We need a tee for our 1,000 A busbar trunking. The run goes straight through and a branch goes straight up to feed a riser, with three phases and a full neutral each way at 400 V, 50 Hz. Contractors cobble this together on site now and inspectors keep failing it. We'd make about 500 a year. It has to meet IEC 61439-6: 8 kV impulse, 30 kA for 1 s with a 63 kA peak, and IP54 once joined. In a 35 °C room keep the bars under 70 K rise and the housing under 40 K.

It must match our straight sections. The housing is 180 mm wide and 148 high with a flat underside for the hangers, and nothing may stick out more than 10 mm behind. At all three ends four flat bars, 80 x 4.5 mm, stand on edge at 24 mm pitch, in the same order front to back. They reach 28 mm past the housing and lap on the next section's slotted bars. One M16 bolt in an insulating tube (25 mm hole) clamps them, right where the housings butt, and its washer needs a 50 mm opening. Earth links, 3 mm thick, go on M5 studs 22 and 62 mm from the housing's end, in rows 138 mm apart. Keep the run under 900 mm long, the branch under 420 from the run's centre line, and the whole thing under 32 kg. Until it's hung, a 3 m riser section stands on the branch (650 N), and somebody will lean on its top with 200 N.

These hang in lobbies, so no screws on the front or top faces. An electrician must be able to look inside on a dead run with the next sections in place, but only with a tool. There's always room for a hand behind. We're a busbar and aluminium shop: our biggest press is 100 tonnes, and I don't want anyone shimming or reaming at assembly.

## Design

The ends are fixed, so the design lies in what happens between them. An 8 kV impulse asks for 8 mm through air, and I take 14 mm as the least creepage. The earth path must take 60% of the fault, 18 kA for a second. The riser gives the one serious mechanical load.

**Four bars that must not cross**

The bars are 360 mm² each, so 1,000 A is 2.8 A/mm². In copper that is about 60 micro-ohms a metre warm, or 48 W a bar over an 800 mm run. Aluminium of the same section would make about 1.6 times the heat. I estimate 67 K at the hottest copper contact end, so aluminium would land near 107 K against a limit of 70. Copper it is.

I could keep the bars 24 mm apart in air all the way through. At 63 kA, 2e-7 x 63,000² / 0.024 gives up to 33 N per mm of bar. Over the 512 mm between the end supports, a bar only 4.5 mm thick would see thousands of MPa, so it would need supports right inside the junction. Its heat would also have to cross air. I close the bars into a stack at 6 mm pitch instead, and spread them to 24 mm only near the ends.

In the stack each branch bar stands on the upper edge of its own main bar, in the same plane, so no phase crosses another. A bolted lap would add 4.5 mm at every phase and open the stack. A one-piece tee cut from sheet fills only 27% of its 800 x 420 mm rectangle. I butt-weld: two 1.5 mm bevels on the branch bar's foot, TIG from both sides, dressed flush.

Each arm then needs about 200 mm of stack, 40 mm for the spread, and the rest for spacer, seal and contact. That makes the run arms 400 mm and the branch 380.

The bars are sawn, then offset, pierced and coined in press tools. A contact face has 316 dimples of 2 mm. At about 800 MPa of coining pressure, 316 x 3.14 mm² x 800 is 80 tonnes, inside our 100.

Each bar carries two layers of 0.25 mm polyester film. Nothing can be wound where the branch stands, so there each layer is a blank folded round the main bar's lower edge, and resin fills the inside corners. With a 0.5 mm patch between neighbours, and a patch and liner toward each wall, there is 1.5 mm of solid insulation wherever the patches reach. Shrink sleeves cover the spreads.

**A thin stack in a wide housing**

The stack is 25.5 mm thick with its liners and the housing 180 wide. A side extrusion deep enough to touch the stack would have to be milled away at every end to let the bars spread. I use separate inner walls: a 5 mm aluminium plate against the stack, with flanges that reach out to shelves on the side plates and carry the heat there.

Thirteen M5 draw bolts at 2 kN pull the walls together, nine on the run and four on the branch. Close flat bars push apart with at most µ0 I² / 2w = 31 N/mm; edge leakage lowers that and I take 27. Over the 380 mm run wall that is 10.3 kN against 18 kN of preload, and on the branch 3.1 against 8. The 27 N/mm bends the plate between its bolt rows, 91 mm apart, to about 83 MPa. I expect more at the wall's end, about 125, against a yield of 170. Each wall's face is crowned 0.25 mm, so that it is a leaf spring that follows the film as it settles.

The stack is clamped first and its flanges are fastened afterwards, through 6 mm holes round M5 bolts and 4.8 mm rivets. That play is there to take up the stack's scatter, so that nobody shims or reams.

The four side plates are one extruded section, about 1,000 m a year, which justifies a die. A folded sheet would have neither fins nor the slots that take the stud heads. Seven fins sit in a recess inside the 180 mm. The joint washer's notch takes most of the finned web at an open end, but two plates still have about 1,100 mm² there: 16 A/mm² at 18 kA.

**The riser's lever**

The branch plates stand directly on the run plates, so the 650 N goes straight down. The 200 N push acts about 3.3 m above the root: 660 N m. Two corner cleats, about 120 mm apart, share it as a couple of 5.5 kN. The first bolt row is 31 mm from the middle of the upright leg, so an 8 mm angle, 153 mm long less two holes, sees about 114 MPa. The two bolts in that row take 2.75 kN each before any prying, against 4.5 kN preload. If the leg pries on its toe, 45 mm beyond, and the other rows don't help, that becomes 4.6 kN and the joint can open. The cleats are also the branch's earth path: twelve bolted spots on the run and twelve on the branch, 1.5 kA each, on tinned or freshly brushed aluminium.

**Nothing to see from the front**

Covers that slide in grooves are trapped by the next section, and screws from above are ruled out. So each of five extruded covers hooks under a bead on the front flange, lies down on its gaskets and is held by M4 screws through the rear flange. Undo the screws, tilt the cover 12 degrees and lift. The rear leg is milled to size from the hook, which leaves the die's scatter out. The heads stand 5.2 mm behind the housing.

Each arm is closed by a 12 mm sponge bulkhead, backed by two moulded thermoset spacer blocks that hold the bars at 24 mm. Its lip is squeezed between a fence on each block and the cover. At the side webs the squeeze is small for so wide a sponge, so there I bed it in sealant. Sponge angles close the seams between top and branch covers.

Studs, clinch nuts, bolts, washers, rivets and sleeves are bought. The earth studs are pressed through shelf and bracket, and the nut over a 3 mm link leaves 5.6 mm of thread for the joint cover's nut.

**Order of assembly**

Weld, tin and insulate the four conductors. Press brackets, studs and clinch nuts into the painted side plates. Lay up the stack in a square jig, tighten the draw bolts from the middle outward, lean it 45 degrees each way to pot the corners. Push on the bulkheads, then add the run plates, seam seals, branch plates, blocks, cleats and ties. Tighten the cleat bolts, set the rivets last in the jig, then fit gaskets and covers.

**Against the brief**

- Size: met. 800 mm long against 900, branch 380 against 420, housing 180 x 148, 5.2 behind against 10. The underside is flat but for two 0.5 mm grooves.
- Mass: met on paper. At about 21 kg a metre over 1.18 m I book 25 kg; adding up the pieces gives nearer 28. Both are under 32.
- Clearance and creepage: met. 19.5 mm between phases, 15 with the next bars lapped on, about 18 from lapped bars to earth; creepage 28 mm along the run's sleeves and 21 on the branch's.
- Temperature: to be tested. I estimate 67 K at the contacts, which is thin against 70, and 27 K at the housing. The heat path from the contacts into the stack must be worked out before release.
- Fault rating and impulse: to be tested. The preload covers the force in the stack, but both need type tests. Before those, the spread bars and spacer blocks must be calculated at 33 N/mm.
- IP54: to be tested, with the joint kit on, since that kit closes half of each joint.
- Riser loads: to be tested. The cleats see 114 MPa against 170, but I haven't worked out how the shelves bend locally under the cleat bolts, or how the bolt rows share the prying. Both sums are due before any tee is released.
- Ends and earth studs: met, to the given sizes. All three ends are holed, so two tees can't be bolted directly to each other.
- Clean front and top, access with a tool: met, but the screws are reached only from behind.
- Press limit: to be tested on the first contact end. The 80 tonnes rest on an assumed coining pressure; above about 990 MPa the dimples need two strokes. No shimming or reaming: not shown yet. There is 0.5 mm round each cleat bolt, and the scatter of bars, film and extrusions must be added up against it.

The welded, potted stack can't be repaired. A damaged tee is replaced whole.

design.py (build123d, millimetres) builds the pieces and their assembly, and ends with product, the parts list, where each made piece names the folder of its shop programs. Its other words: bodies: what moves as one, the first standing still; joins: how the copies of a body hold; joints: a tree, each at 0 in the pose drawn; after: joints that move first; holds_by: the pair that keeps a setting, or hand, or load; order: each copy with the way it comes from, and how far; show: about six seconds of the product at work; comes_out: pulls right out; part_of: the larger machine; carries: the load of its use; yearly: how many are made in a year; spec: the ratings, loads, sizes and flows of such a product; turn: leaves its place by turning; tools: tool points with their payload. Part 1 of 2:

FILE: design.py
"""Flatwise tee of a four-conductor sandwich busway, 1000 A."""
from functools import cache
from math import radians, tan

from build123d import *


# An arm's pieces are drawn with x along the arm from the tee's centre, y through the stack and z across the bars.
SIDES = (-1, 1)

# Arms
MAIN_ARM = 400  # centre to the bars' tips
BRANCH_ARM = 380
OVERHANG = 28  # of the bars beyond the side plates
MAIN_END = MAIN_ARM - OVERHANG
BRANCH_END = BRANCH_ARM - OVERHANG

# Side plate profile
HALF_WIDTH = 90
HALF_HEIGHT = 71
WALL = 3
DIE_RADIUS = 0.4
RECESS = 45  # axis to the flange's inner edge
SHELF_TOP = 51
SHELF_THICK = 4
SHELF_UNDER = SHELF_TOP - SHELF_THICK
BOLT_Y = 69
HEAD_SLOT = 10.4  # takes the studs' heads and the clinch nuts, and the steel horn on which they are pressed in
WEB_IN = BOLT_Y + HEAD_SLOT / 2
WEB_OUT = WEB_IN + WALL
SHELF_EDGE = BOLT_Y - HEAD_SLOT / 2 - WALL
LIP_TIP = SHELF_UNDER - WALL
FLANGE_IN = HALF_WIDTH - WALL
LAND_OUT = FLANGE_IN + 0.6  # a cover lands on the flange's inner edge and tilts on it, right over its hook
FLANGE_FALL = 0.6  # from there outward
BEAD = 3  # a rib inside each flange, which carries a gasket and holds a cover's leg
BEAD_UNDER = 59
BEAD_TOP = 67
BEAD_LEAN = 4  # degrees, of its face: the cover's rear leg swings clear of it
FINS = 7
FIN_PITCH = 8
FIN_HEIGHT = 10
FIN_ROOT = 2.6
FIN_TIP = 1.8
NOTCH_D = 50  # round the joint bolt; it clears the disc spring and seats the bolt's rubber cap

# Covers. Each is hooked under the front bead, laid down on its seals and screwed fast through the rear flange.
# The rear leg is milled to size from the hook (+-0.15), which leaves the die's scatter out. The housing holds +-0.5.
COVER_UNDER = HALF_HEIGHT
COVER_TOP = COVER_UNDER + WALL
LEG_IN, LEG_OUT = 80.3, 82.3  # the front leg, 1.1 clear of the bead
HOOK_OUT = 85.9  # as clear of the flange
HOOK_TOP = 58.2  # flat, so it holds as low at any width: 0.8 under the bead before painting and 0.5 after
HOOK_SOLE = 56
HOOK_HEEL = 1.5  # a bevel, which swings past ties and blocks
BOSS_IN = 77.5  # the rear leg is thick enough for 1.5 diameters of thread
BOSS_BEVEL = 1  # leads it past the gasket
LINE_Y = 26
LINE_WIDTH = 1.4
LINE_DEPTH = 0.5
COVER_START = 75  # top and branch covers end on the corner seal, clear of each other
MAIN_COVER_END = 292
BRANCH_COVER_END = 279
TOP_MIDDLE, BRANCH_MIDDLE = (COVER_START + MAIN_COVER_END) / 2, (COVER_START + BRANCH_COVER_END) / 2
SCREW_Z = (BEAD_UNDER + BEAD_TOP) / 2
SHORT_SCREWS = (-55, 55)  # from a cover's middle: left and right covers are alike, and none fits back to front
LONG_SCREWS = (-240, -80, 80, 240)
COVER_TILT = 12  # degrees, until the hook is out from under its bead
COVER_LIFT = 90  # far enough to see the stack
AXIS_Z = COVER_TOP

# Conductors. All three ends are holed ends of the maker's own single-bolt lap joint: each laps on the slotted spade
# end of the next section, whose bars are set one thickness aside. Two holed ends don't mate. The sections slide
# together until the milled ends of their side plates butt; the spade's slot takes up the scatter of the bolt's place.
BAR_WIDTH = 80
BAR_THICK = 4.5  # 2.8 A/mm2
BAR_EDGE = 0.8
CONTACT_PITCH = 24
CONTACT_LENGTH = 80
JOINT_HOLE = 25  # for an M16 bolt in its insulating tube
HOLE_BACK = OVERHANG  # from the tip: the bolt stands where the side plates butt
HOLE_BEVEL = 0.5
TIP_BEVEL = 0.8  # leads the bar into the joint
DIMPLES = 19  # each way
DIMPLE_PITCH = 4
DIMPLE_D = 2
DIMPLE_DEPTH = 0.5  # coined
OFFSET_FROM = 200  # back from the tip, where the bars leave the stack
OFFSET_TO = 160  # and where they have spread
OFFSET_RADIUS = 8
WELD_BEVEL = 1.5  # on both faces of the branch bar's foot; the weld fills it and is dressed flush
INNER, OUTER = 0.5, 1.5  # a bar's place, in pitches from the middle

# Insulation
WRAP = 0.5  # two layers of polyester film in the stack, shrink sleeve over the offsets
LAYER = WRAP / 2
LAP = 20  # of the film's second layer on the inner fold, and of the sleeve on its first layer
SLEEVE_GRIP = 0.02
PATCH = 0.5
PATCH_CORNER = LAP + 2  # a web across each inside corner, which holds the filler
LINER = 0.5
LINER_HOLE = 6
FILM_BACK = 204  # from the tip to the end of wraps and liners
PATCH_BACK = FILM_BACK + LAP + 2  # the patches stop short, which leaves room for the sleeves' laps
STACK_PITCH = BAR_THICK + 2 * WRAP + PATCH
STACK_FACE = 2 * STACK_PITCH + PATCH / 2
STACK_EDGE = BAR_WIDTH / 2 + WRAP
BAR_FLAT = BAR_WIDTH / 2 - BAR_EDGE

# Rubber and closed-cell sponge, at their free size
STRIP_WIDTH = 24
STRIP_THICK = 2.5  # between the bars' edges and the draw bolts
STRIP_START = 63
SEAL_THICK = 12  # sponge, too thick to buckle
SEAL_SQUEEZE = 0.5  # on shelves and lips
WEB_SQUEEZE = 1.5  # of the end seal on the webs
RIM_SQUEEZE = 1.5  # and on the covers
RIM_LIP = 5  # height of a lip on its inner face, which a cover squeezes to 3 on the block's fence
RIM_BEVEL = RIM_SQUEEZE  # so that the rim doesn't bulge out under a cover's end
TAIL_SQUEEZE = 3  # of the end seal by the brackets' tails: a quarter of its thickness
EAR_SQUEEZE = 1  # and on flanges, beads and gaskets
SEAL_GRIP = 1  # on each side of a bar
SILL_REACH, SILL_HEIGHT = 4, 15  # a step on its outer face, from bead to bead
SILL_TOP = COVER_UNDER  # the joint cover's gasket presses it level with the beads
SEAM_HEIGHT = 20  # of the seam seal on the stack wall; the branch's web squeezes it to 15
SEAM_IN, SEAM_OUT = 62, 83  # its sole, which passes the bead
GASKET_WIDTH = BEAD
GASKET_HEIGHT = 6  # squeezed to 4 when the cover lands on the flanges, 4.4 where it rises to its hook
BRANCH_GASKET_START = BEAD_TOP + GASKET_HEIGHT - EAR_SQUEEZE  # it stands on the top gasket's end
CORNER_THICK = 10  # squeezed to 7 between the cleat and the covers
CORNER_LEG = 20
BEAD_TO_BEAD = 2 * (FLANGE_IN - BEAD + EAR_SQUEEZE)  # corner seals, lips and sills

# Stack walls. Draw bolts along both edges pull their crowned faces flat on the stack, so that each wall is a leaf
# spring which follows the film as it settles. Only then are their flanges fastened to the side plates.
FAULT_FORCE = 27  # N a mm of bar, with which a short circuit of 63 kA peak drives the two walls apart
WALL_FACE = STACK_FACE + LINER
WALL_PLATE = 5  # thickness where it bears on the stack
WALL_SEAT = WALL_FACE + WALL_PLATE
WALL_CROWN = 0.25  # over the bars' width; drawn free
WALL_RADIUS = 1.2
WALL_PAD = 5  # each flange is thicker where it lies on the shelf
WALL_TOP = SHELF_TOP + WALL_PAD
WALL_REACH = BOLT_Y + 7.5
WALL_LEAD = (3, 1.5)  # leads it over the shelf; pulling the crown flat also opens each flange by 0.6
WALL_HOLE = 6  # 0.5 round a cleat bolt: more than stack and profiles scatter, less than the blocks follow
WALL_BACK = 210  # from the tip
MAIN_WALL_END = MAIN_ARM - WALL_BACK
BRANCH_WALL_START = WALL_TOP + 1
BRANCH_WALL_END = BRANCH_ARM - WALL_BACK
DRAW_Z = 45.5
DRAW_FIRST, DRAW_BACK = 72, 20  # from the tee's centre and from the wall's end
MAIN_DRAWS = [(0, -DRAW_Z), *[(way * x, edge * DRAW_Z) for way in SIDES for edge in SIDES
                              for x in (DRAW_FIRST, MAIN_WALL_END - DRAW_BACK)]]
BRANCH_DRAWS = [(x, edge * DRAW_Z) for edge in SIDES for x in (DRAW_FIRST, BRANCH_WALL_END - DRAW_BACK)]

# Riveted ties set the housing's width. Two bolted cleats carry the branch and its earth current.
TIE_LENGTH = 2 * WALL_REACH
TIE_WIDTH, TIE_THICK = 20, 4
TIE_TOP = WALL_TOP + TIE_THICK
RIVET_PITCH = 85
BOTTOM_TIES = [k * RIVET_PITCH for k in range(-2, 3)]
TOP_TIES = [-2 * RIVET_PITCH, 2 * RIVET_PITCH]
BRANCH_TIES = [158]
CLEAT_LEG, CLEAT_THICK = 80, 8
CLEAT_TOP = WALL_TOP + CLEAT_THICK
CLEAT_HOLE = 6.2
CLEAT_BOLTS = [91, 108, 125]  # from the tee's centre, along the run and up the branch
RUN_CLEAT_BOLTS = [way * x for way in SIDES for x in CLEAT_BOLTS]
CLEAT_HOLES = [(x - WALL_TOP, way * BOLT_Y) for x in CLEAT_BOLTS for way in SIDES]  # in each leg, from the heel
MAIN_WALL_ROWS = ([*TOP_TIES, *RUN_CLEAT_BOLTS], BOTTOM_TIES)  # the holes in the upper and the lower flange
BRANCH_WALL_ROWS = ([*BRANCH_TIES, *CLEAT_BOLTS],) * 2

# Spacer block
BLOCK_LENGTH = 154
BLOCK_HOLE = 6
BLOCK_THICK = 24  # the washers lie beside the fence
BLOCK_EAR = 7
BLOCK_BODY = 118
FENCE_THICK, FENCE_HEIGHT, FENCE_LENGTH = 4, 17, 164  # a wall between the beads, under the end seal's lip
BLOCK_DEPTH = 24  # under the ears
BLOCK_PLAY = 0.4  # across a slot
BLOCK_ROOT_PLAY = 0.5  # over a bar's edge
BLOCK_POCKET = 11
BLOCK_POCKET_DEPTH = 22
CREEP_GROOVE = 4
DRAFT = 1
BLOCK_BACK = SEAL_THICK + BLOCK_THICK / 2  # from the covers' end to its studs: the end seal lies on it, flush with that end

# Earth brackets, and the M5 studs that are pressed in through shelf and bracket. The nuts clamp the joint's fish plates,
# 3 thick; the 5.6 of thread above them take the sleeve nuts of its covers.
# A joint cover lies on the flanges, level with the fixed covers. Its gasket is one flat frame, on the beads and on the
# end seals' sills, so brackets and gutters lie inside the sealed room. The side plates butt in sealant.
BRACKET_WIDTH = 22
BRACKET_THICK = 1.5
BRACKET_HEIGHT = 4
BRACKET_RIB = 2  # two of them stiffen it, and the inner one guides the fish plate
BRACKET_GROOVE = 3
STUDS_BACK = (22, 62)  # from the side plate's end
BRACKET_SHORT = 1  # of that end, so that only the side plates butt
MAIN_BRACKET = MAIN_END - MAIN_COVER_END - BRACKET_SHORT + TAIL_SQUEEZE  # alike from both ends: it has no hand
BRANCH_BRACKET = BRANCH_END - BRANCH_COVER_END - BRACKET_SHORT + TAIL_SQUEEZE
BRACKET_Y = SHELF_EDGE + BRACKET_WIDTH / 2
MAIN_STUD_ROW = [way * x for way in SIDES for x in (MAIN_COVER_END - BLOCK_BACK, *[MAIN_END - back for back in STUDS_BACK])]
BRANCH_STUD_ROW = [BRANCH_COVER_END - BLOCK_BACK, *[BRANCH_END - back for back in STUDS_BACK]]

# The covers' legs are cut back at both ends, so that only the flat plate crosses an end seal or a corner seal
LEG_GAP = 2  # to the end seal
CUT_BACK = SEAL_THICK + FENCE_THICK + LEG_GAP

# Labels
LABEL_SIZE = (30, 97, 0.2)
LABEL_X = -134
RATING_SIZE = (100, 16, 0.5)
RATING_Z = -35  # in the rear recess, under the fins
LABEL_CORNER = 1

# Fasteners. M5: bolts ISO 4017 and ISO 4762, press-in studs, clinch nuts, nuts ISO 4032 and ISO 7040,
# washers ISO 7093 and DIN 6796. M4: screws ISO 4762, spring washers DIN 7980. Blind rivets 4.8.
BOLT_D = 5
BOLT_HOLE = 5.5
HEX_FLATS = 8
BOLT_HEAD = 3.5
BOLT_PITCH = 0.8
CLEAT_BOLT_LENGTH = 25
DRAW_LENGTH, DRAW_HEAD_D, DRAW_KEY = 50, 8.5, 4
STUD_LENGTH = 20  # one length and one full nut at all three ends
STUD_HEAD_D, STUD_HEAD = 9.5, 1.5
STUD_HOLE = 5.1
STUD_NECK = 5.18  # its ribs, 5.5 over their crests, cut into the shelf; it is drawn plain
EARTH_NECK = SHELF_THICK + 1  # an earth stud's ribs go on into the bracket, which so stays when the nuts are off
CLINCH_D, CLINCH_HEIGHT = 8.7, 2
CLINCH_HOLE, CLINCH_SHANK = 6.4, 0.9
CONE_D, CONE_THICK = 11, 1.2
NUT_M = 4.7  # height
NUT_E = 9.2  # across its corners
NUT_BEVEL = 0.5
LOCK_NUT_M = 6.2  # height with the nylon ring
LOCK_NUT_COLLAR = 7.5
WASHER_D, WASHER_BORE, WASHER_THICK = 15, 5.3, 1
SCREW_D, SCREW_LENGTH, SCREW_PITCH = 4, 14, 0.7
SCREW_HEAD_D, SCREW_KEY = 7, 3
SCREW_HOLE = 5  # takes the scatter of the cover's place
UNDONE = round(SCREW_LENGTH / SCREW_PITCH) * 360  # until a cover screw is clear of the flange
SPRING_D, SPRING_BORE, SPRING_THICK, SPRING_SPLIT = 7, 4.1, 1.2, 0.3
RIVET_HOLE = 4.9
RIVET_D = 4.8  # body diameter
RIVET_GRIP = TIE_TOP - SHELF_UNDER  # tie, stack wall and shelf
RIVET_HEAD = 10.1  # head diameter
RIVET_RIM = 0.7  # thickness of the head's rim, over the sheet
RIVET_CROWN = 2  # greatest height of the head over the sheet
RIVET_BULB = 7  # diameter of the set blind end
RIVET_MANDREL = 2.95  # mandrel diameter

# The side plates' holes by their size, in the upper and the lower shelf; and those in the rear plates' two flanges
MAIN_HOLES = {STUD_HOLE: (MAIN_STUD_ROW,) * 2, CLINCH_HOLE: (RUN_CLEAT_BOLTS, []),
              RIVET_HOLE: (TOP_TIES, BOTTOM_TIES)}
BRANCH_HOLES = {STUD_HOLE: (BRANCH_STUD_ROW,) * 2, CLINCH_HOLE: (CLEAT_BOLTS,) * 2,
                RIVET_HOLE: (BRANCH_TIES,) * 2}
MAIN_SCREWS = [*[(way * TOP_MIDDLE + x, SCREW_Z) for way in SIDES for x in SHORT_SCREWS],
               *[(x, -SCREW_Z) for x in reversed(LONG_SCREWS)]]
BRANCH_SCREWS = [(BRANCH_MIDDLE + way * x, way * SCREW_Z) for way in SIDES for x in SHORT_SCREWS]

ON_FLOOR = (Align.CENTER, Align.CENTER, Align.MIN)
HANGING = (Align.CENTER, Align.CENTER, Align.MAX)


def both_sides(half):
    """A closed outline from its half at +y."""
    return [*half, *[(-y, z) for y, z in reversed(half)]]


def both_edges(half):
    """A closed outline from its half at +z."""
    return [*half, *[(y, -z) for y, z in reversed(half)]]


def shelf_holes(diameter, upper, lower):
    """Drills on the bolt line, through the upper and the lower shelf or flange."""
    with BuildPart(mode=Mode.PRIVATE) as drills:
        with Locations(*[(x, BOLT_Y, SHELF_TOP) for x in upper], *[(x, BOLT_Y, -SHELF_TOP) for x in lower]):
            Cylinder(diameter / 2, 2 * WALL_PAD + 1)
    return drills.part


# ---------------------------------------------------------------- housing

def bead_face(z):
    """Where the bead's leaning face lies at this height."""
    return FLANGE_IN - BEAD - (BEAD_TOP - z) * tan(radians(BEAD_LEAN))


def side_outline():
    fins = [(y, (k - FINS // 2) * FIN_PITCH + z) for k in range(FINS) for y, z in (
        (WEB_OUT, -FIN_ROOT / 2), (WEB_OUT + FIN_HEIGHT, -FIN_TIP / 2),
        (WEB_OUT + FIN_HEIGHT, FIN_TIP / 2), (WEB_OUT, FIN_ROOT / 2))]
    return fins + both_edges([
        (WEB_OUT, SHELF_UNDER), (FLANGE_IN - WALL, SHELF_UNDER), (FLANGE_IN, RECESS), (HALF_WIDTH, RECESS),
        (HALF_WIDTH, HALF_HEIGHT - FLANGE_FALL), (LAND_OUT, HALF_HEIGHT), (FLANGE_IN, HALF_HEIGHT),
        (FLANGE_IN, BEAD_TOP), (bead_face(BEAD_TOP), BEAD_TOP), (bead_face(BEAD_UNDER), BEAD_UNDER),
        (FLANGE_IN, BEAD_UNDER), (FLANGE_IN, SHELF_TOP), (SHELF_EDGE, SHELF_TOP), (SHELF_EDGE, LIP_TIP),
        (SHELF_EDGE + WALL, LIP_TIP), (SHELF_EDGE + WALL, SHELF_UNDER), (WEB_IN, SHELF_UNDER)])


def rear_leg():
    bevel = BEAD_UNDER + BOSS_BEVEL
    return [(BOSS_IN, COVER_UNDER), (BOSS_IN, BEAD_UNDER), (bead_face(BEAD_UNDER) - BOSS_BEVEL, BEAD_UNDER),
            (bead_face(bevel), bevel), (bead_face(COVER_UNDER), COVER_UNDER)]


def cover_outline(boss):
    plate = both_sides([(HALF_WIDTH, COVER_UNDER), (HALF_WIDTH, COVER_TOP), (LINE_Y + LINE_WIDTH / 2, COVER_TOP),
                        (LINE_Y, COVER_TOP - LINE_DEPTH), (LINE_Y - LINE_WIDTH / 2, COVER_TOP)])
    hook = [(-LEG_OUT, COVER_UNDER), (-LEG_OUT, HOOK_TOP), (-HOOK_OUT, HOOK_TOP), (-HOOK_OUT, HOOK_SOLE),
            (-LEG_IN - HOOK_HEEL, HOOK_SOLE), (-LEG_IN, HOOK_SOLE + HOOK_HEEL), (-LEG_IN, COVER_UNDER)]
    return boss + plate + hook


def wall_outline():
    under, (lead, rise) = WALL_TOP - WALL, WALL_LEAD
    return both_edges([
        (WALL_SEAT, under), (SHELF_EDGE - (under - SHELF_TOP), under), (SHELF_EDGE, SHELF_TOP), (WALL_REACH - lead, SHELF_TOP),
        (WALL_REACH, SHELF_TOP + rise), (WALL_REACH, WALL_TOP), (WALL_FACE, WALL_TOP)])


def bracket_outline():
    edge = BRACKET_WIDTH / 2
    groove = edge - BRACKET_RIB - BRACKET_GROOVE
    return [(-edge, 0), (edge, 0), (edge, BRACKET_HEIGHT), (edge - BRACKET_RIB, BRACKET_HEIGHT),
            (edge - BRACKET_RIB, BRACKET_THICK), (groove, BRACKET_THICK), (groove, BRACKET_HEIGHT),
            (groove - BRACKET_RIB, BRACKET_HEIGHT), (groove - BRACKET_RIB, BRACKET_THICK), (-edge, BRACKET_THICK)]


def die(outline):
    """An extrusion's section, its corners rounded."""
    with BuildSketch(mode=Mode.PRIVATE) as section:
        Polygon(*outline, align=None)
        fillet(section.vertices(), DIE_RADIUS)
    return section.sketch


def wall_die():
    crown = BAR_WIDTH ** 2 / (8 * WALL_CROWN)
    with BuildSketch(mode=Mode.PRIVATE) as section:
        Polygon(*wall_outline(), align=None)
        with Locations((WALL_FACE + crown, 0)):
            Circle(crown, mode=Mode.INTERSECT)
        fillet(section.vertices(), WALL_RADIUS)
    return section.sketch


def profile(section, start, end):
    """A sawn length of an aluminium extrusion, along x."""
    with BuildPart(mode=Mode.PRIVATE) as length:
        extrude(Plane.YZ.offset(start) * section, end - start, dir=(1, 0, 0))
    return length.part


def side_plate(start, end, open_ends, holes, screws=()):
    with BuildPart() as plate:
        add(profile(die(side_outline()), start, end))
        with BuildSketch(Plane.XZ):
            with Locations(*[(way * end, 0) for way in open_ends]):
                Circle(NOTCH_D / 2)
        extrude(amount=-HALF_WIDTH, mode=Mode.SUBTRACT)
        for diameter, rows in holes.items():
            add(shelf_holes(diameter, *rows), mode=Mode.SUBTRACT)
        if screws:
            with Locations(Plane.XZ.offset(-HALF_WIDTH)):
                with Locations(*screws):
                    Hole(SCREW_HOLE / 2)
    return plate.part


def make_main_side_plate():
    return side_plate(-MAIN_END, MAIN_END, SIDES, MAIN_HOLES)


def make_rear_main_side_plate():
    return side_plate(-MAIN_END, MAIN_END, SIDES, MAIN_HOLES, MAIN_SCREWS)


def make_branch_side_plate():
    return side_plate(HALF_HEIGHT, BRANCH_END, [1], BRANCH_HOLES)


def make_rear_branch_side_plate():
    return side_plate(HALF_HEIGHT, BRANCH_END, [1], BRANCH_HOLES, BRANCH_SCREWS)


def cover(length, screws):
    """Drawn about its middle, the hook at -y. The rear leg is tapped for the screws that hold and earth it."""
    with BuildPart() as lid:
        add(profile(die(cover_outline(rear_leg())), -length / 2, length / 2))
        with BuildSketch(Plane.XY.offset(COVER_UNDER)):
            with GridLocations(length, 0, 2, 1):
                Rectangle(2 * CUT_BACK, 2 * FLANGE_IN)
        extrude(amount=HOOK_SOLE - COVER_UNDER, mode=Mode.SUBTRACT)
        with BuildSketch(Plane.XZ):
            with Locations(*[(x, SCREW_Z) for x in screws]):
                Circle(SCREW_D / 2)
        extrude(amount=-HALF_WIDTH, mode=Mode.SUBTRACT)
    return lid.part


def make_top_cover():
    return cover(MAIN_COVER_END - COVER_START, SHORT_SCREWS)


def make_branch_cover():
    return cover(BRANCH_COVER_END - COVER_START, SHORT_SCREWS)


def make_bottom_cover():
    return cover(2 * MAIN_COVER_END, LONG_SCREWS)


def bracket_holes(length):
    return [(length / 2 + BRACKET_SHORT - back, BOLT_Y - BRACKET_Y) for back in STUDS_BACK]


def earth_bracket(length):
    with BuildPart() as bracket:
        add(profile(die(bracket_outline()), -length / 2, length / 2))
        with Locations(*bracket_holes(length)):
            Hole(STUD_HOLE / 2)
    return bracket.part


def make_earth_bracket():
    return earth_bracket(MAIN_BRACKET)


def make_branch_earth_bracket():
    return earth_bracket(BRANCH_BRACKET)


def make_opposite_earth_bracket():
    with BuildPart() as bracket:
        add(make_branch_earth_bracket())
        mirror(about=Plane.YZ, mode=Mode.REPLACE)
    return bracket.part


def label(length, width, thickness):
    with BuildPart() as sheet:
        with BuildSketch():
            RectangleRounded(length, width, LABEL_CORNER)
        extrude(amount=thickness)
    return sheet.part


def make_phase_label():
    return label(*LABEL_SIZE)


def make_rating_plate():
    return label(*RATING_SIZE)


# ---------------------------------------------------------------- conductors

def dimple_places():
    """On a contact face, from the bar's tip."""
    grid = [(k - DIMPLES // 2) * DIMPLE_PITCH for k in range(DIMPLES)]
    places = [Vector(x - CONTACT_LENGTH / 2, z) for x in grid for z in grid]
    return [(p.X, p.Y) for p in places if (p - Vector(-HOLE_BACK, 0)).length > JOINT_HOLE / 2 + DIMPLE_D]


def end_bevels(x, y, size):
    """What 45 degree bevels take off both faces of a bar that ends at x, y."""
    with BuildSketch(mode=Mode.PRIVATE) as waste:
        with Locations(*[(x, y + way * BAR_THICK / 2) for way in SIDES]):
            RegularPolygon(size, 4)
    return waste.sketch


@cache
def contact_end():
    """The bare end of a bar, tip at x = 0: a lead-in, the joint bolt's hole, and dimples in both faces."""
    with BuildPart(mode=Mode.PRIVATE) as end:
        extrude(Plane.YZ * bar_section(), -CONTACT_LENGTH)
        extrude(end_bevels(0, 0, TIP_BEVEL), BAR_WIDTH, both=True, mode=Mode.SUBTRACT)
        with Locations(Plane.XZ):
            with Locations((-HOLE_BACK, 0)):
                Hole(JOINT_HOLE / 2)
        chamfer(end.edges(Select.LAST).filter_by(GeomType.CIRCLE), HOLE_BEVEL)
        with Locations(*[Plane((0, way * BAR_THICK / 2, 0), (1, 0, 0), (0, -way, 0)) for way in SIDES]):
            with Locations(*dimple_places()):
                Cone(DIMPLE_D / 2, 0, DIMPLE_DEPTH, align=ON_FLOOR, mode=Mode.SUBTRACT)
    return end.part


def arm_corners(arm, place):
    """A bar's middle line from the stack to its contact end."""
    return [(arm - OFFSET_FROM, place * STACK_PITCH), (arm - OFFSET_TO, place * CONTACT_PITCH),
            (arm - CONTACT_LENGTH, place * CONTACT_PITCH)]


def bar_section(film=0):
    """The bar's section with so much film round it."""
    with BuildSketch(mode=Mode.PRIVATE) as section:
        RectangleRounded(BAR_THICK + 2 * film, BAR_WIDTH + 2 * film, BAR_EDGE + film)
    return section.sketch


def offset_run(corners, section):
    """A section carried along a bar's middle line."""
    with BuildPart(mode=Mode.PRIVATE) as run:
        with BuildLine() as middle:
            FilletPolyline(*corners, radius=OFFSET_RADIUS)
        sweep(Plane(corners[0], (0, 1, 0), (1, 0, 0)) * section, middle.wire())
    return run.part


def main_bar(place):
    half = arm_corners(MAIN_ARM, place)
    with BuildPart() as bar:
        add(offset_run([*[(-x, y) for x, y in reversed(half)], *half], bar_section()))
        with Locations(*[Rot(0, turn, 0) * Pos(MAIN_ARM, place * CONTACT_PITCH) for turn in (0, 180)]):
            add(contact_end())
    return bar.part


def branch_bar(place):
    foot = (BAR_WIDTH / 2, place * STACK_PITCH)
    with BuildPart() as bar:
        add(offset_run([foot, *arm_corners(BRANCH_ARM, place)], bar_section()))
        extrude(end_bevels(*foot, WELD_BEVEL), BAR_WIDTH, both=True, mode=Mode.SUBTRACT)
        with Locations((BRANCH_ARM, place * CONTACT_PITCH)):
            add(contact_end())
    return bar.part


def make_outer_main_bar():
    return main_bar(OUTER)


def make_inner_main_bar():
    return main_bar(INNER)


def make_outer_branch_bar():
    return branch_bar(OUTER)


def make_inner_branch_bar():
    return branch_bar(INNER)


# ---------------------------------------------------------------- insulation and seals

# No film can be wound where the branch stands. There each of the two layers is a blank, folded round the main bar's
# lower edge and stuck on both faces. The inner one covers the weld; the two layers' seams lie a lap apart.

def inner_leaf():
    reach = STACK_EDGE + LAP
    return [(reach, BAR_FLAT), (BAR_FLAT, BAR_FLAT), (BAR_FLAT, reach)]


def outer_leaf():
    return [(STACK_EDGE, STACK_EDGE)]


def fold(leaf, under):
    """One layer, with so much film under it; leaf is half the outline of its upper end."""
    reach = leaf[0][0]
    with BuildPart() as film:
        with BuildSketch(Plane.YZ):
            for depth, mode in ((under + LAYER, Mode.ADD), (under, Mode.SUBTRACT)):
                with Locations((0, BAR_WIDTH / 2)):
                    RectangleRounded(BAR_THICK + 2 * depth, 2 * (BAR_WIDTH + depth), BAR_EDGE + depth, mode=mode)
        extrude(amount=reach, both=True)
        with BuildSketch(Plane.XZ):
            Polygon(*both_sides([(reach, -BAR_WIDTH), *leaf]), align=None)
        extrude(amount=STACK_PITCH, both=True, mode=Mode.INTERSECT)
    return film.part


def make_inner_fold():
    return fold(inner_leaf(), 0)


def make_outer_fold():
    return fold(outer_leaf(), LAYER)


def wrap(arm):
    """Wound on one arm. The second layer laps on the inner fold, and stops short where the sleeve laps on."""
    length = arm - FILM_BACK - STACK_EDGE - LAP
    with BuildPart() as film:
        extrude(Plane.YZ.offset(STACK_EDGE + LAP) * (bar_section(LAYER) - bar_section()), length, dir=(1, 0, 0))
        extrude(Plane.YZ.offset(STACK_EDGE) * (bar_section(WRAP) - bar_section(LAYER)), length, dir=(1, 0, 0))
    return film.part


def make_main_wrap():
    return wrap(MAIN_ARM)


def make_branch_wrap():
    return wrap(BRANCH_ARM)


def make_corner_filler():
    """Potting resin, run into an inside corner between two patches: it seals the mitre where two wraps meet."""
    reach = STACK_EDGE + LAP
    with BuildPart() as filler:
        with BuildSketch(Plane.XZ):
            Polygon((STACK_EDGE, STACK_EDGE), (reach, STACK_EDGE), (STACK_EDGE, reach), align=None)
        extrude(amount=BAR_THICK / 2 + WRAP, both=True)  # it also creeps round the wraps' rounded edges
    return filler.part


def sleeve(place):
    """As shrunk over a bar's offset; the bar's tip lies at x = 0."""
    mouth = (-FILM_BACK - LAP, place * STACK_PITCH)
    across = Plane(mouth, (0, 1, 0), (1, 0, 0))
    with BuildPart() as tube:
        add(offset_run([mouth, *arm_corners(0, place)], bar_section(WRAP) - bar_section(-SLEEVE_GRIP)))
        extrude(across * (bar_section(LAYER + WRAP) - bar_section()), LAP + WRAP)
        extrude(across * bar_section(LAYER), LAP, mode=Mode.SUBTRACT)
    return tube.part


def make_outer_sleeve():
    return sleeve(OUTER)


def make_inner_sleeve():
    return sleeve(INNER)


def tee_outline(half, back, web=0):
    """A flat T along the stack, its branch toward +y."""
    run, branch = MAIN_ARM - back, BRANCH_ARM - back
    corner = [(half + web, half), (half, half + web)] if web else [(half, half)]
    return both_sides([(run, -half), (run, half), *corner, (half, branch)])


def make_junction_patch():
    with BuildPart() as patch:
        with BuildSketch():
            Polygon(*tee_outline(STACK_EDGE, PATCH_BACK, PATCH_CORNER), align=None)
        extrude(amount=PATCH / 2, both=True)
    return patch.part


def liner_holes():
    return [*MAIN_DRAWS, *[(z, x) for x, z in BRANCH_DRAWS]]


def make_liner():
    with BuildPart() as liner:
        with BuildSketch():
            Polygon(*tee_outline(WALL_TOP, FILM_BACK), align=None)
            with Locations(*liner_holes()):
                Circle(LINER_HOLE / 2, mode=Mode.SUBTRACT)
        extrude(amount=LINER / 2, both=True)
    return liner.part


def bar_places():
    return [(way * place * CONTACT_PITCH, 0) for way in SIDES for place in (INNER, OUTER)]


def make_spacer_block():
    """A comb over the bars' edges. Its ears lie on the shelves at z = 0, where the mould parts."""
    slot_root = STACK_EDGE + BLOCK_ROOT_PLAY - SHELF_TOP
    slot_depth = BLOCK_DEPTH + slot_root
    slot_mouth = BAR_THICK + 2 * WRAP + BLOCK_PLAY + 2 * slot_depth * tan(radians(DRAFT))
    with BuildPart() as block:
        with BuildSketch():
            RectangleRounded(BLOCK_THICK, BLOCK_LENGTH, WALL)
        extrude(amount=BLOCK_EAR, taper=DRAFT)
        with BuildSketch():
            with Locations(((BLOCK_THICK - FENCE_THICK) / 2, 0)):
                Rectangle(FENCE_THICK, FENCE_LENGTH)
        extrude(amount=FENCE_HEIGHT, taper=DRAFT)
        with BuildSketch(Plane.YX):
            RectangleRounded(BLOCK_BODY, BLOCK_THICK, WALL)
        extrude(amount=BLOCK_DEPTH, taper=DRAFT)
        with BuildSketch(Plane.YZ):
            with Locations(*[(y, slot_root) for y, _ in bar_places()]):
                Trapezoid(slot_mouth, slot_depth, 90 - DRAFT, align=(Align.CENTER, Align.MAX))
            with Locations((0, -BLOCK_DEPTH)):  # grooves lengthen the creepage path between the phases
                with GridLocations(CONTACT_PITCH, 0, 3, 1):
                    Trapezoid(CREEP_GROOVE, CREEP_GROOVE, 90 - 3 * DRAFT, align=(Align.CENTER, Align.MIN))
        extrude(amount=BLOCK_THICK, both=True, mode=Mode.SUBTRACT)
        with BuildSketch(Plane.YX.offset(-BLOCK_EAR)):
            with GridLocations(CONTACT_PITCH, 0, 5, 1):
                RectangleRounded(BLOCK_POCKET, BLOCK_POCKET, WALL / 2)
        extrude(amount=BLOCK_POCKET_DEPTH, taper=DRAFT, mode=Mode.SUBTRACT)
        with BuildSketch():
            with GridLocations(0, 2 * BOLT_Y, 1, 2):
                Circle(BLOCK_HOLE / 2)
        extrude(amount=BLOCK_EAR, taper=-DRAFT, mode=Mode.SUBTRACT)
    return block.part


def seal_outline():
    """The room between side plates and covers, and the squeeze all round it."""
    web, top = WEB_IN + WEB_SQUEEZE, COVER_UNDER + RIM_SQUEEZE
    flange, bead, step = (face + EAR_SQUEEZE for face in (FLANGE_IN, FLANGE_IN - BEAD, BEAD_UNDER))
    slot, lip, lip_tip = (face + SEAL_SQUEEZE for face in (SHELF_UNDER, SHELF_EDGE, LIP_TIP))
    lip_back, shelf = (face - SEAL_SQUEEZE for face in (SHELF_EDGE + WALL, SHELF_TOP))
    quarter = [(web, slot), (lip_back, slot), (lip_back, lip_tip), (lip, lip_tip), (lip, shelf), (flange, shelf),
               (flange, step), (bead, step), (bead, top)]
    return both_sides([*[(y, -z) for y, z in reversed(quarter)], *quarter])


def make_end_seal():
    """A sponge bulkhead that fills the housing round the four bars, bonded to both spacer blocks."""
    with BuildPart() as seal:
        with BuildSketch(Plane.YZ):
            Polygon(*seal_outline(), align=None)
            with Locations(*bar_places()):
                add(bar_section(WRAP - SEAL_GRIP), mode=Mode.SUBTRACT)
        extrude(amount=SEAL_THICK)
        outer = seal.edges().filter_by(Axis.Y).group_by(Axis.X)[-1].sort_by(Axis.Z)
        chamfer([outer[0], outer[-1]], RIM_BEVEL)
        with BuildSketch(Plane.YZ.offset(SEAL_THICK)):  # the sills, on which the joint covers' gaskets cross
            with GridLocations(0, 2 * SILL_TOP - SILL_HEIGHT, 1, 2):
                Rectangle(BEAD_TO_BEAD, SILL_HEIGHT)
        extrude(amount=SILL_REACH)
        with BuildSketch(Plane.YZ):  # the lips, which seal under the fixed covers
            with GridLocations(0, 2 * (COVER_UNDER + RIM_SQUEEZE) - RIM_LIP, 1, 2):
                Rectangle(BEAD_TO_BEAD, RIM_LIP)
        extrude(amount=-FENCE_THICK)
    return seal.part


def seam_outline():
    flange, top, lip = FLANGE_IN + SEAL_SQUEEZE, WALL_TOP + SEAM_HEIGHT, BEAD_TOP + GASKET_HEIGHT
    return [(SEAM_IN, WALL_TOP), (SEAM_OUT, WALL_TOP), (SEAM_OUT, BEAD_TOP), (flange, BEAD_TOP), (flange, lip),
            (SEAM_OUT, lip), (WEB_OUT, top), (SEAM_IN, top)]


def make_seam_seal():
    """A sponge floor for the branch's recess, stuck on stack wall and bead. Its top falls outward, to shed water."""
    with BuildPart() as seal:
        with BuildSketch(Plane.YZ):
            Polygon(*seam_outline(), align=None)
        extrude(amount=SHELF_TOP, both=True)
    return seal.part


def gasket(start, end):
    """Lies on a bead, between the flange and a cover's leg. The cover's flat underside comes straight down on it."""
    with BuildPart() as strip:
        with BuildSketch(Plane.YZ.offset(start)):
            Rectangle(GASKET_WIDTH, GASKET_HEIGHT)
        extrude(amount=end - start)
    return strip.part


def make_bottom_gasket():
    return gasket(-MAIN_COVER_END, MAIN_COVER_END)


def make_top_gasket():
    return gasket(BEAD_TOP, MAIN_COVER_END)


def make_branch_gasket():
    return gasket(BRANCH_GASKET_START, BRANCH_COVER_END)


def corner_outline():
    return [(0, 0), (CORNER_LEG, 0), (CORNER_LEG, CORNER_THICK), (CORNER_THICK, CORNER_THICK), (CORNER_THICK, CORNER_LEG),
            (0, CORNER_LEG)]


def make_corner_seal():
    """An angle of sponge in a cleat: the top cover ends on one of its legs, the branch cover on the other."""
    with BuildPart() as seal:
        with BuildSketch(Plane.XZ):
            Polygon(*corner_outline(), align=None)
        extrude(amount=BEAD_TO_BEAD / 2, both=True)
    return seal.part


def edge_strip(start, end):
    """A rubber strip on the stack's edge, between the liners and under the draw bolts."""
    with BuildPart() as strip:
        with BuildSketch(Plane.YZ.offset(start)):
            Rectangle(STRIP_WIDTH, STRIP_THICK)
        extrude(amount=end - start)
    return strip.part


def make_bottom_edge_strip():
    return edge_strip(-MAIN_WALL_END, MAIN_WALL_END)


def make_top_edge_strip():
    return edge_strip(STRIP_START, MAIN_WALL_END)


def make_branch_edge_strip():
    return edge_strip(STRIP_START, BRANCH_WALL_END)


# ---------------------------------------------------------------- stack clamp

def stack_wall(start, end, draws, rows):
    """Squeezes the stack, and leads its heat through both flanges to the side plate."""
    with BuildPart() as wall:
        add(profile(wall_die(), start, end))
        add(shelf_holes(WALL_HOLE, *rows), mode=Mode.SUBTRACT)
        with Locations(Plane.XZ):
            with Locations(*draws):
                Hole(BOLT_HOLE / 2)
    return wall.part


def make_main_stack_wall():
    return stack_wall(-MAIN_WALL_END, MAIN_WALL_END, MAIN_DRAWS, MAIN_WALL_ROWS)


def make_branch_stack_wall():
    return stack_wall(BRANCH_WALL_START, BRANCH_WALL_END, BRANCH_DRAWS, BRANCH_WALL_ROWS)


def make_tie():
    with BuildPart() as tie:
        Box(TIE_WIDTH, TIE_LENGTH, TIE_THICK, align=ON_FLOOR)
        with GridLocations(0, 2 * BOLT_Y, 1, 2):
            Hole(RIVET_HOLE / 2)
    return tie.part


def make_corner_cleat():
    """An equal angle, its heel on the y axis."""
    with BuildPart() as cleat:
        with BuildSketch(Plane.XZ):
            Rectangle(CLEAT_LEG, CLEAT_THICK, align=Align.MIN)
            Rectangle(CLEAT_THICK, CLEAT_LEG, align=Align.MIN)
        extrude(amount=TIE_LENGTH / 2, both=True)
        with Locations(Plane.XY, Plane.ZY):
            with Locations(*CLEAT_HOLES):
                Hole(CLEAT_HOLE / 2)
    return cleat.part


# ---------------------------------------------------------------- bought parts

def make_cleat_bolt():
    with BuildPart() as bolt:
        with BuildSketch():
            RegularPolygon(HEX_FLATS / 2, 6, major_radius=False)
        extrude(amount=BOLT_HEAD)
        Cylinder(BOLT_D / 2, CLEAT_BOLT_LENGTH, align=HANGING)
        chamfer(bolt.edges().sort_by(Axis.Z)[0], BOLT_D / 10)
    return bolt.part


def cap_screw(diameter, length, head, key):
    with BuildPart() as screw:
        Cylinder(head / 2, diameter, align=ON_FLOOR)
        Cylinder(diameter / 2, length, align=HANGING)
        rims = screw.edges().filter_by(GeomType.CIRCLE).sort_by(Axis.Z)
        chamfer([rims[0], rims[-1]], diameter / 10)
        with BuildSketch(Plane.XY.offset(diameter)):
            RegularPolygon(key / 2, 6, major_radius=False)
        extrude(amount=-0.55 * diameter, mode=Mode.SUBTRACT)
    return screw.part


def make_draw_bolt():
    return cap_screw(BOLT_D, DRAW_LENGTH, DRAW_HEAD_D, DRAW_KEY)


def make_cover_screw():
    return cap_screw(SCREW_D, SCREW_LENGTH, SCREW_HEAD_D, SCREW_KEY)


def press_in_stud(neck):
    with BuildPart() as stud:
        Cylinder(STUD_HEAD_D / 2, STUD_HEAD, align=ON_FLOOR)
        Cylinder(STUD_NECK / 2, neck, align=HANGING)
        Cylinder(BOLT_D / 2, STUD_LENGTH, align=HANGING)
        chamfer(stud.edges().sort_by(Axis.Z)[0], BOLT_D / 10)
    return stud.part


def make_earth_stud():
    return press_in_stud(EARTH_NECK)


def make_block_stud():
    return press_in_stud(SHELF_THICK)


def make_clinch_nut():
    with BuildPart() as nut:
        Cylinder(CLINCH_D / 2, CLINCH_HEIGHT, align=ON_FLOOR)
        Cylinder(CLINCH_HOLE / 2, CLINCH_SHANK, align=HANGING)
        Hole(BOLT_D / 2)
    return nut.part


def make_conical_washer():
    """1.55 high when free; drawn pressed flat"""
    with BuildPart() as washer:
        Cylinder(CONE_D / 2, CONE_THICK, align=ON_FLOOR)
        Hole(WASHER_BORE / 2)
    return washer.part


def make_spring_washer():
    """As pressed flat."""
    with BuildPart() as washer:
        Cylinder(SPRING_D / 2, SPRING_THICK, align=ON_FLOOR)
        Hole(SPRING_BORE / 2)
        Box(SPRING_D, SPRING_SPLIT, SPRING_THICK, align=(Align.MIN, Align.CENTER, Align.MIN), mode=Mode.SUBTRACT)
    return washer.part


def make_stud_nut():
    with BuildPart() as nut:
        Cylinder(NUT_E / 2, NUT_M, align=ON_FLOOR)
        chamfer(nut.edges().filter_by(GeomType.CIRCLE), NUT_BEVEL)
        with BuildSketch():
            RegularPolygon(HEX_FLATS / 2, 6, major_radius=False)
        extrude(amount=NUT_M, mode=Mode.INTERSECT)
        Hole(BOLT_D / 2)
    return nut.part


def make_lock_nut():
    with BuildPart() as nut:
        with BuildSketch():
            RegularPolygon(HEX_FLATS / 2, 6, major_radius=False)
        extrude(amount=NUT_M)
        Cylinder(LOCK_NUT_COLLAR / 2, LOCK_NUT_M, align=ON_FLOOR)
        fillet(nut.edges().sort_by(Axis.Z)[-1], BOLT_D / 10)
        Hole(BOLT_D / 2)
    return nut.part


def make_washer():
    with BuildPart() as washer:
        Cylinder(WASHER_D / 2, WASHER_THICK, align=ON_FLOOR)
        Hole(WASHER_BORE / 2)
    return washer.part


def make_rivet_body():
    bore, back = RIVET_MANDREL / 2, -RIVET_GRIP
    with BuildPart() as body:
        with BuildSketch(Plane.XZ):
            with BuildLine():
                Polyline((RIVET_HEAD / 2, RIVET_RIM), (RIVET_HEAD / 2, 0), (RIVET_D / 2, 0), (RIVET_D / 2, back))
                Spline((RIVET_D / 2, back), (RIVET_BULB / 2, back - 0.4 * RIVET_D), (0.54 * RIVET_D, back - RIVET_D), tangents=((1, 0), (-0.2, -1)))  # swollen by the mandrel
                Polyline((0.54 * RIVET_D, back - RIVET_D), (bore, back - RIVET_D), (bore, RIVET_CROWN))
                ThreePointArc((bore, RIVET_CROWN), (0.32 * RIVET_HEAD, RIVET_RIM + 0.72 * (RIVET_CROWN - RIVET_RIM)), (RIVET_HEAD / 2, RIVET_RIM))
            make_face()
        revolve(axis=Axis.Z)
    return body.part


def make_rivet_mandrel():
    top, tail = 0.3 * RIVET_CROWN, -RIVET_GRIP - RIVET_D
    with BuildPart() as mandrel:
        with Locations((0, 0, (top + tail) / 2)):
            Cylinder(RIVET_MANDREL / 2, top - tail)  # broken off inside the head
        with Locations((0, 0, tail - 0.2 * RIVET_D)):
            Cylinder(0.46 * RIVET_D, 0.4 * RIVET_D)
        fillet(mandrel.edges().group_by(Axis.Z)[0], 0.25 * RIVET_D)
    return mandrel.part


# ---------------------------------------------------------------- places

CENTRE = Pos(0, 0, AXIS_Z)
RIGHT, LEFT, UP = CENTRE, CENTRE * Rot(0, 0, 180), CENTRE * Rot(0, -90, 0)
OVER = Rot(180, 0, 0)  # to an arm's other edge and other side
RUN = [LEFT, RIGHT]  # what is drawn at +y comes to the front, then to the rear
BRANCH = [UP * OVER, UP]  # the same; what is drawn at +z comes to the right, then to the left
ARMS = [(LEFT, MAIN_END, MAIN_COVER_END), (RIGHT, MAIN_END, MAIN_COVER_END), (UP, BRANCH_END, BRANCH_COVER_END)]
EDGES = [(frame * turn, end, cover_end) for frame, end, cover_end in ARMS for turn in (Location(), OVER)]

IN_STACK = [Pos(0, (k - OUTER) * STACK_PITCH, 0) for k in range(4)]  # A, B, C, N
SLEEVE_PLACES = [frame * Rot(0, turn, 0) * Pos(arm, 0, 0) for frame in RUN
                 for turn, arm in ((0, MAIN_ARM), (180, MAIN_ARM), (-90, BRANCH_ARM))]
FLAT = Rot(90, 0, 0)
PATCH_PLACES = [CENTRE * Pos(0, k * STACK_PITCH, 0) * FLAT for k in range(-2, 3)]
LINER_PLACES = [CENTRE * Pos(0, way * (STACK_FACE + LINER / 2), 0) * FLAT for way in SIDES]
ON_STACK = Pos(0, 0, STACK_EDGE + STRIP_THICK / 2)
DRAW_HEADS = [CENTRE * Pos(x, -WALL_SEAT, z) * FLAT for x, z in liner_holes()]

DRAW_NUTS = [seat * Pos(0, 0, -2 * WALL_SEAT) * OVER for seat in DRAW_HEADS]
ON_WASHER = Pos(0, 0, CONE_THICK)
IN_SLOT = Pos(0, 0, -SHELF_THICK) * OVER
TIE_PLACES = [frame * Pos(x, 0, WALL_TOP) for frame, row in (
    (RIGHT * OVER, BOTTOM_TIES), (RIGHT, TOP_TIES), (UP * OVER, BRANCH_TIES), (UP, BRANCH_TIES)) for x in row]
RIVET_PLACES = [place * Pos(0, way * BOLT_Y, TIE_THICK) for place in TIE_PLACES for way in SIDES]
CLEAT_SEATS = [frame * Pos(x, way * BOLT_Y, SHELF_TOP) for frame in RUN + BRANCH for x in CLEAT_BOLTS for way in SIDES]
ON_CLEAT = Pos(0, 0, CLEAT_TOP - SHELF_TOP)
BLOCK_PLACES = [frame * Pos(cover_end - BLOCK_BACK, 0, SHELF_TOP) for frame, _, cover_end in EDGES]
BLOCK_SEATS = [place * Pos(0, way * BOLT_Y, 0) for place in BLOCK_PLACES for way in SIDES]
SEAL_PLACES = [frame * Pos(cover_end - SEAL_THICK, 0, 0) for frame, _, cover_end in ARMS]
# The sponges are drawn at their free size, reaching into what squeezes them
ON_BEADS = [Pos(0, way * (FLANGE_IN - GASKET_WIDTH / 2), (BEAD_TOP + COVER_UNDER) / 2) for way in SIDES]
CORNER_HEEL = (CLEAT_TOP + COVER_UNDER - CORNER_THICK) / 2
IN_CLEAT = Pos(CORNER_HEEL, 0, CORNER_HEEL)
STUD_SEATS = [frame * Pos(end - back, way * BOLT_Y, SHELF_TOP) for frame, end, _ in EDGES for way in SIDES for back in STUDS_BACK]
END_STUDS = len(STUD_SEATS) // len(ARMS)
ON_BRACKET = Pos(0, 0, BRACKET_THICK)
ON_SHELVES = [Rot(0, 0, turn) * Pos(0, BRACKET_Y, SHELF_TOP) for turn in (180, 0)]
BRACKET_PLACES = [frame * Pos((end - BRACKET_SHORT + cover_end - TAIL_SQUEEZE) / 2, 0, 0) * shelf
                  for frame, end, cover_end in EDGES for shelf in ON_SHELVES]
RUN_BRACKETS = 4 * len(RUN)
COVERS = {"left top": CENTRE * Pos(-TOP_MIDDLE, 0, 0), "right top": CENTRE * Pos(TOP_MIDDLE, 0, 0),
          "left branch": CENTRE * Pos(0, 0, BRANCH_MIDDLE) * Rot(0, -90, 0),
          "right branch": CENTRE * Pos(0, 0, BRANCH_MIDDLE) * Rot(0, 90, 0)}
UNDERNEATH = CENTRE * Rot(0, 180, 0)
COVER_PLACES = [*COVERS.values(), UNDERNEATH]
ON_FLANGE = Pos(0, HALF_WIDTH, SCREW_Z) * Rot(-90, 0, 0)
SCREWS = {(name, f"{name} screw {n}"): place * Pos(x, 0, 0) * ON_FLANGE
          for name, place in COVERS.items() for n, x in enumerate(SHORT_SCREWS, 1)}
SCREW_SEATS = [*SCREWS.values(), *[UNDERNEATH * Pos(x, 0, 0) * ON_FLANGE for x in LONG_SCREWS]]


# ---------------------------------------------------------------- product

def way_of(frame, x=0, y=0, z=0):
    """A move in an arm's frame, as the product's frame has it."""
    return [round(v, 3) + 0 for v in (frame * Pos(x, y, z)).position - frame.position]


def copies(name, first, count=1):
    return [f"{name}-{first + k}" for k in range(count)]


def put(names, way, travel):
    return {"put": names, "from": way, "travel": travel}


def fit(names, places, *moves):
    """Steps for copies that each leave their place by these moves; those that go the same way share a step."""
    steps = {}
    for name, place in zip(names, places):
        path = [way_of(place, *move) for move in moves]
        steps.setdefault(str(path), {"put": [], "path": path})["put"].append(name)
    return list(steps.values())


def lay_on(places, *pieces, travel=40):
    """The steps that bring one copy of each piece in turn straight down on each place."""
    return [step for piece in pieces for step in fit(copies(piece, 1, len(places)), places, (0, 0, travel))]


def plate_at(seat):
    """The side plate that has this seat on a shelf."""
    return PLATES[2 * (seat.position.Z > AXIS_Z + HALF_HEIGHT) + (seat.position.Y > 0)]


FRONT, REAR, ABOVE, BELOW, FROM_LEFT, FROM_RIGHT = [0, -1, 0], [0, 1, 0], [0, 0, 1], [0, 0, -1], [-1, 0, 0], [1, 0, 0]
PHASES = {"A": ("Outer", 1), "B": ("Inner", 1), "C": ("Inner", 2), "N": ("Outer", 2)}  # from the front
PLATES = ["Main side plate-1", "Rear main side plate-1", "Branch side plate-1", "Rear branch side plate-1"]
lids = [*copies("Top cover", 1, 2), *copies("Branch cover", 1, 2), "Bottom cover-1"]
brackets = [*copies("Earth bracket", 1, RUN_BRACKETS),
            *[f"{hand} earth bracket-{n}" for n in (1, 2) for hand in ("Opposite", "Branch")]]
brackets_on = {plate: {name: place for name, place in zip(brackets, BRACKET_PLACES) if plate_at(place) == plate} for plate in PLATES}
studs = copies("Earth stud", 1, len(STUD_SEATS))
rivets, mandrels = (copies(piece, 1, len(RIVET_PLACES)) for piece in ("Rivet", "Rivet mandrel"))
pressed = dict(zip([*studs, *copies("Block stud", 1, len(BLOCK_SEATS)), *copies("Clinch nut", 1, len(CLEAT_SEATS))],
                   STUD_SEATS + BLOCK_SEATS + CLEAT_SEATS))
pressed_in = {plate: {name: seat for name, seat in pressed.items() if plate_at(seat) == plate} for plate in PLATES}

conductors = [{"group": f"conductor {phase}", "steps": [
    {"put": [f"{kind} main bar-{n}"]}, put([f"{kind} branch bar-{n}"], ABOVE, 30),
    put([f"Inner fold-{k}"], BELOW, 120), put([f"Outer fold-{k}"], BELOW, 120),
    {"put": copies("Main wrap", 2 * k - 1, 2), "in_place": "wound"}, {"put": [f"Branch wrap-{k}"], "in_place": "wound"},
    {"put": copies(f"{kind} sleeve", 3 * n - 2, 3), "in_place": "threaded"}]}
    for k, (phase, (kind, n)) in enumerate(PHASES.items(), 1)]

# Studs and clinch nuts are pressed into the painted side plates while these are still loose. The shelves are brushed
# bright under joint compound where brackets and walls lie on them.
sides = [{"group": plate[:-2].lower(), "steps": [
    {"put": [plate]}, *fit(brackets_on[plate], brackets_on[plate].values(), (0, 0, 40)),
    *fit(seats, seats.values(), (0, 0, -25), (320, 0, 0))]} for plate, seats in pressed_in.items()]

# The stack is laid up in a square jig, whose pins stand in the three joint holes and in the walls' flange holes.
# The draw bolts are tightened from the middle outward, each to 2 kN: 2 N m over the lock nut's drag.
# Only the clamped stack is tilted and potted, through the slot between the walls: the left corners, then the right.
stacking = [
    {"put": ["Main stack wall-2"]}, put(["Liner-2"], FRONT, 60), put(["Branch stack wall-2"], REAR, 90),
    put(["Junction patch-5"], FRONT, 60),
    *[put([name], FRONT, 120) for k, phase in enumerate(reversed(PHASES))
      for name in (f"@conductor {phase}", f"Junction patch-{4 - k}")],
    put(["Bottom edge strip-1"], BELOW, 50), put(copies("Top edge strip", 1, 2), FRONT, 90),
    put(copies("Branch edge strip", 1, 2), FRONT, 90),
    put(["Liner-1"], FRONT, 60), put(["Main stack wall-1"], FRONT, 60), put(["Branch stack wall-1"], FRONT, 90),
    *lay_on(DRAW_HEADS + DRAW_NUTS, "Draw washer", travel=70), *lay_on(DRAW_HEADS, "Draw bolt", travel=120),
    *lay_on(DRAW_NUTS, "Draw nut", travel=70),
    *[{"put": copies("Corner filler", 1, 8)[side::2], "in_place": "poured"} for side in (0, 1)],
    *fit(copies("End seal", 1, 3), SEAL_PLACES, (150, 0, 0))]

# Back on the jig's three pins, the run's side plates go in between stops that stand level with the pins (+-0.2).
# The branch's go in above the seam seals and are clamped straight down, in sealant, on the run's flanges.
# The end seals' rims are wet with sealant, and the run's two stand 3 back until the brackets' tails have passed. The
# spacer blocks, wet on that face too, then push the seals against the tails, and centre the housing on the bars.
# A seal's rim is bent back by thumb while its block goes in, and the lip is then laid on the fence.
OVER_SEAM = WALL_TOP + SEAM_HEIGHT - HALF_HEIGHT + 1
locating = [
    put(["@main side plate"], FRONT, 60), put(["@rear main side plate"], REAR, 60),
    *fit(copies("Seam seal", 1, 2), RUN, (0, 0, SEAM_HEIGHT), (0, 60, 0)),
    *fit(["@branch side plate", "@rear branch side plate"], RUN, (0, 0, OVER_SEAM), (0, 60, 0)),
    *lay_on(BLOCK_PLACES, "Spacer block", travel=60),
    put(["Corner cleat-1"], [-1, 0, 1], 60), put(["Corner cleat-2"], [1, 0, 1], 60),
    *lay_on(CLEAT_SEATS, "Cleat washer", "Cleat bolt")]

# The cleat bolts stay finger-tight until all rivets stand in their holes. They then get 4.5 kN (4.5 N m), as the stud
# nuts do, and the rivets are set last, still in the jig.
fastening = [*lay_on(TIE_PLACES, "Tie"), *fit(rivets + mandrels, 2 * RIVET_PLACES, (0, 0, 40)),
             *lay_on(BLOCK_SEATS, "Block washer", "Block nut"), *lay_on(STUD_SEATS, "Stud washer", "Stud nut")]

seals = [
    put(copies("Bottom gasket", 1, 2), BELOW, 40), put(copies("Top gasket", 1, 2), FROM_LEFT, 320),
    put(copies("Top gasket", 3, 2), FROM_RIGHT, 320), put(copies("Branch gasket", 1, 2), FROM_RIGHT, 40),
    put(copies("Branch gasket", 3, 2), FROM_LEFT, 40),
    put(["Corner seal-1"], [-1, 0, 1], 40), put(["Corner seal-2"], [1, 0, 1], 40)]
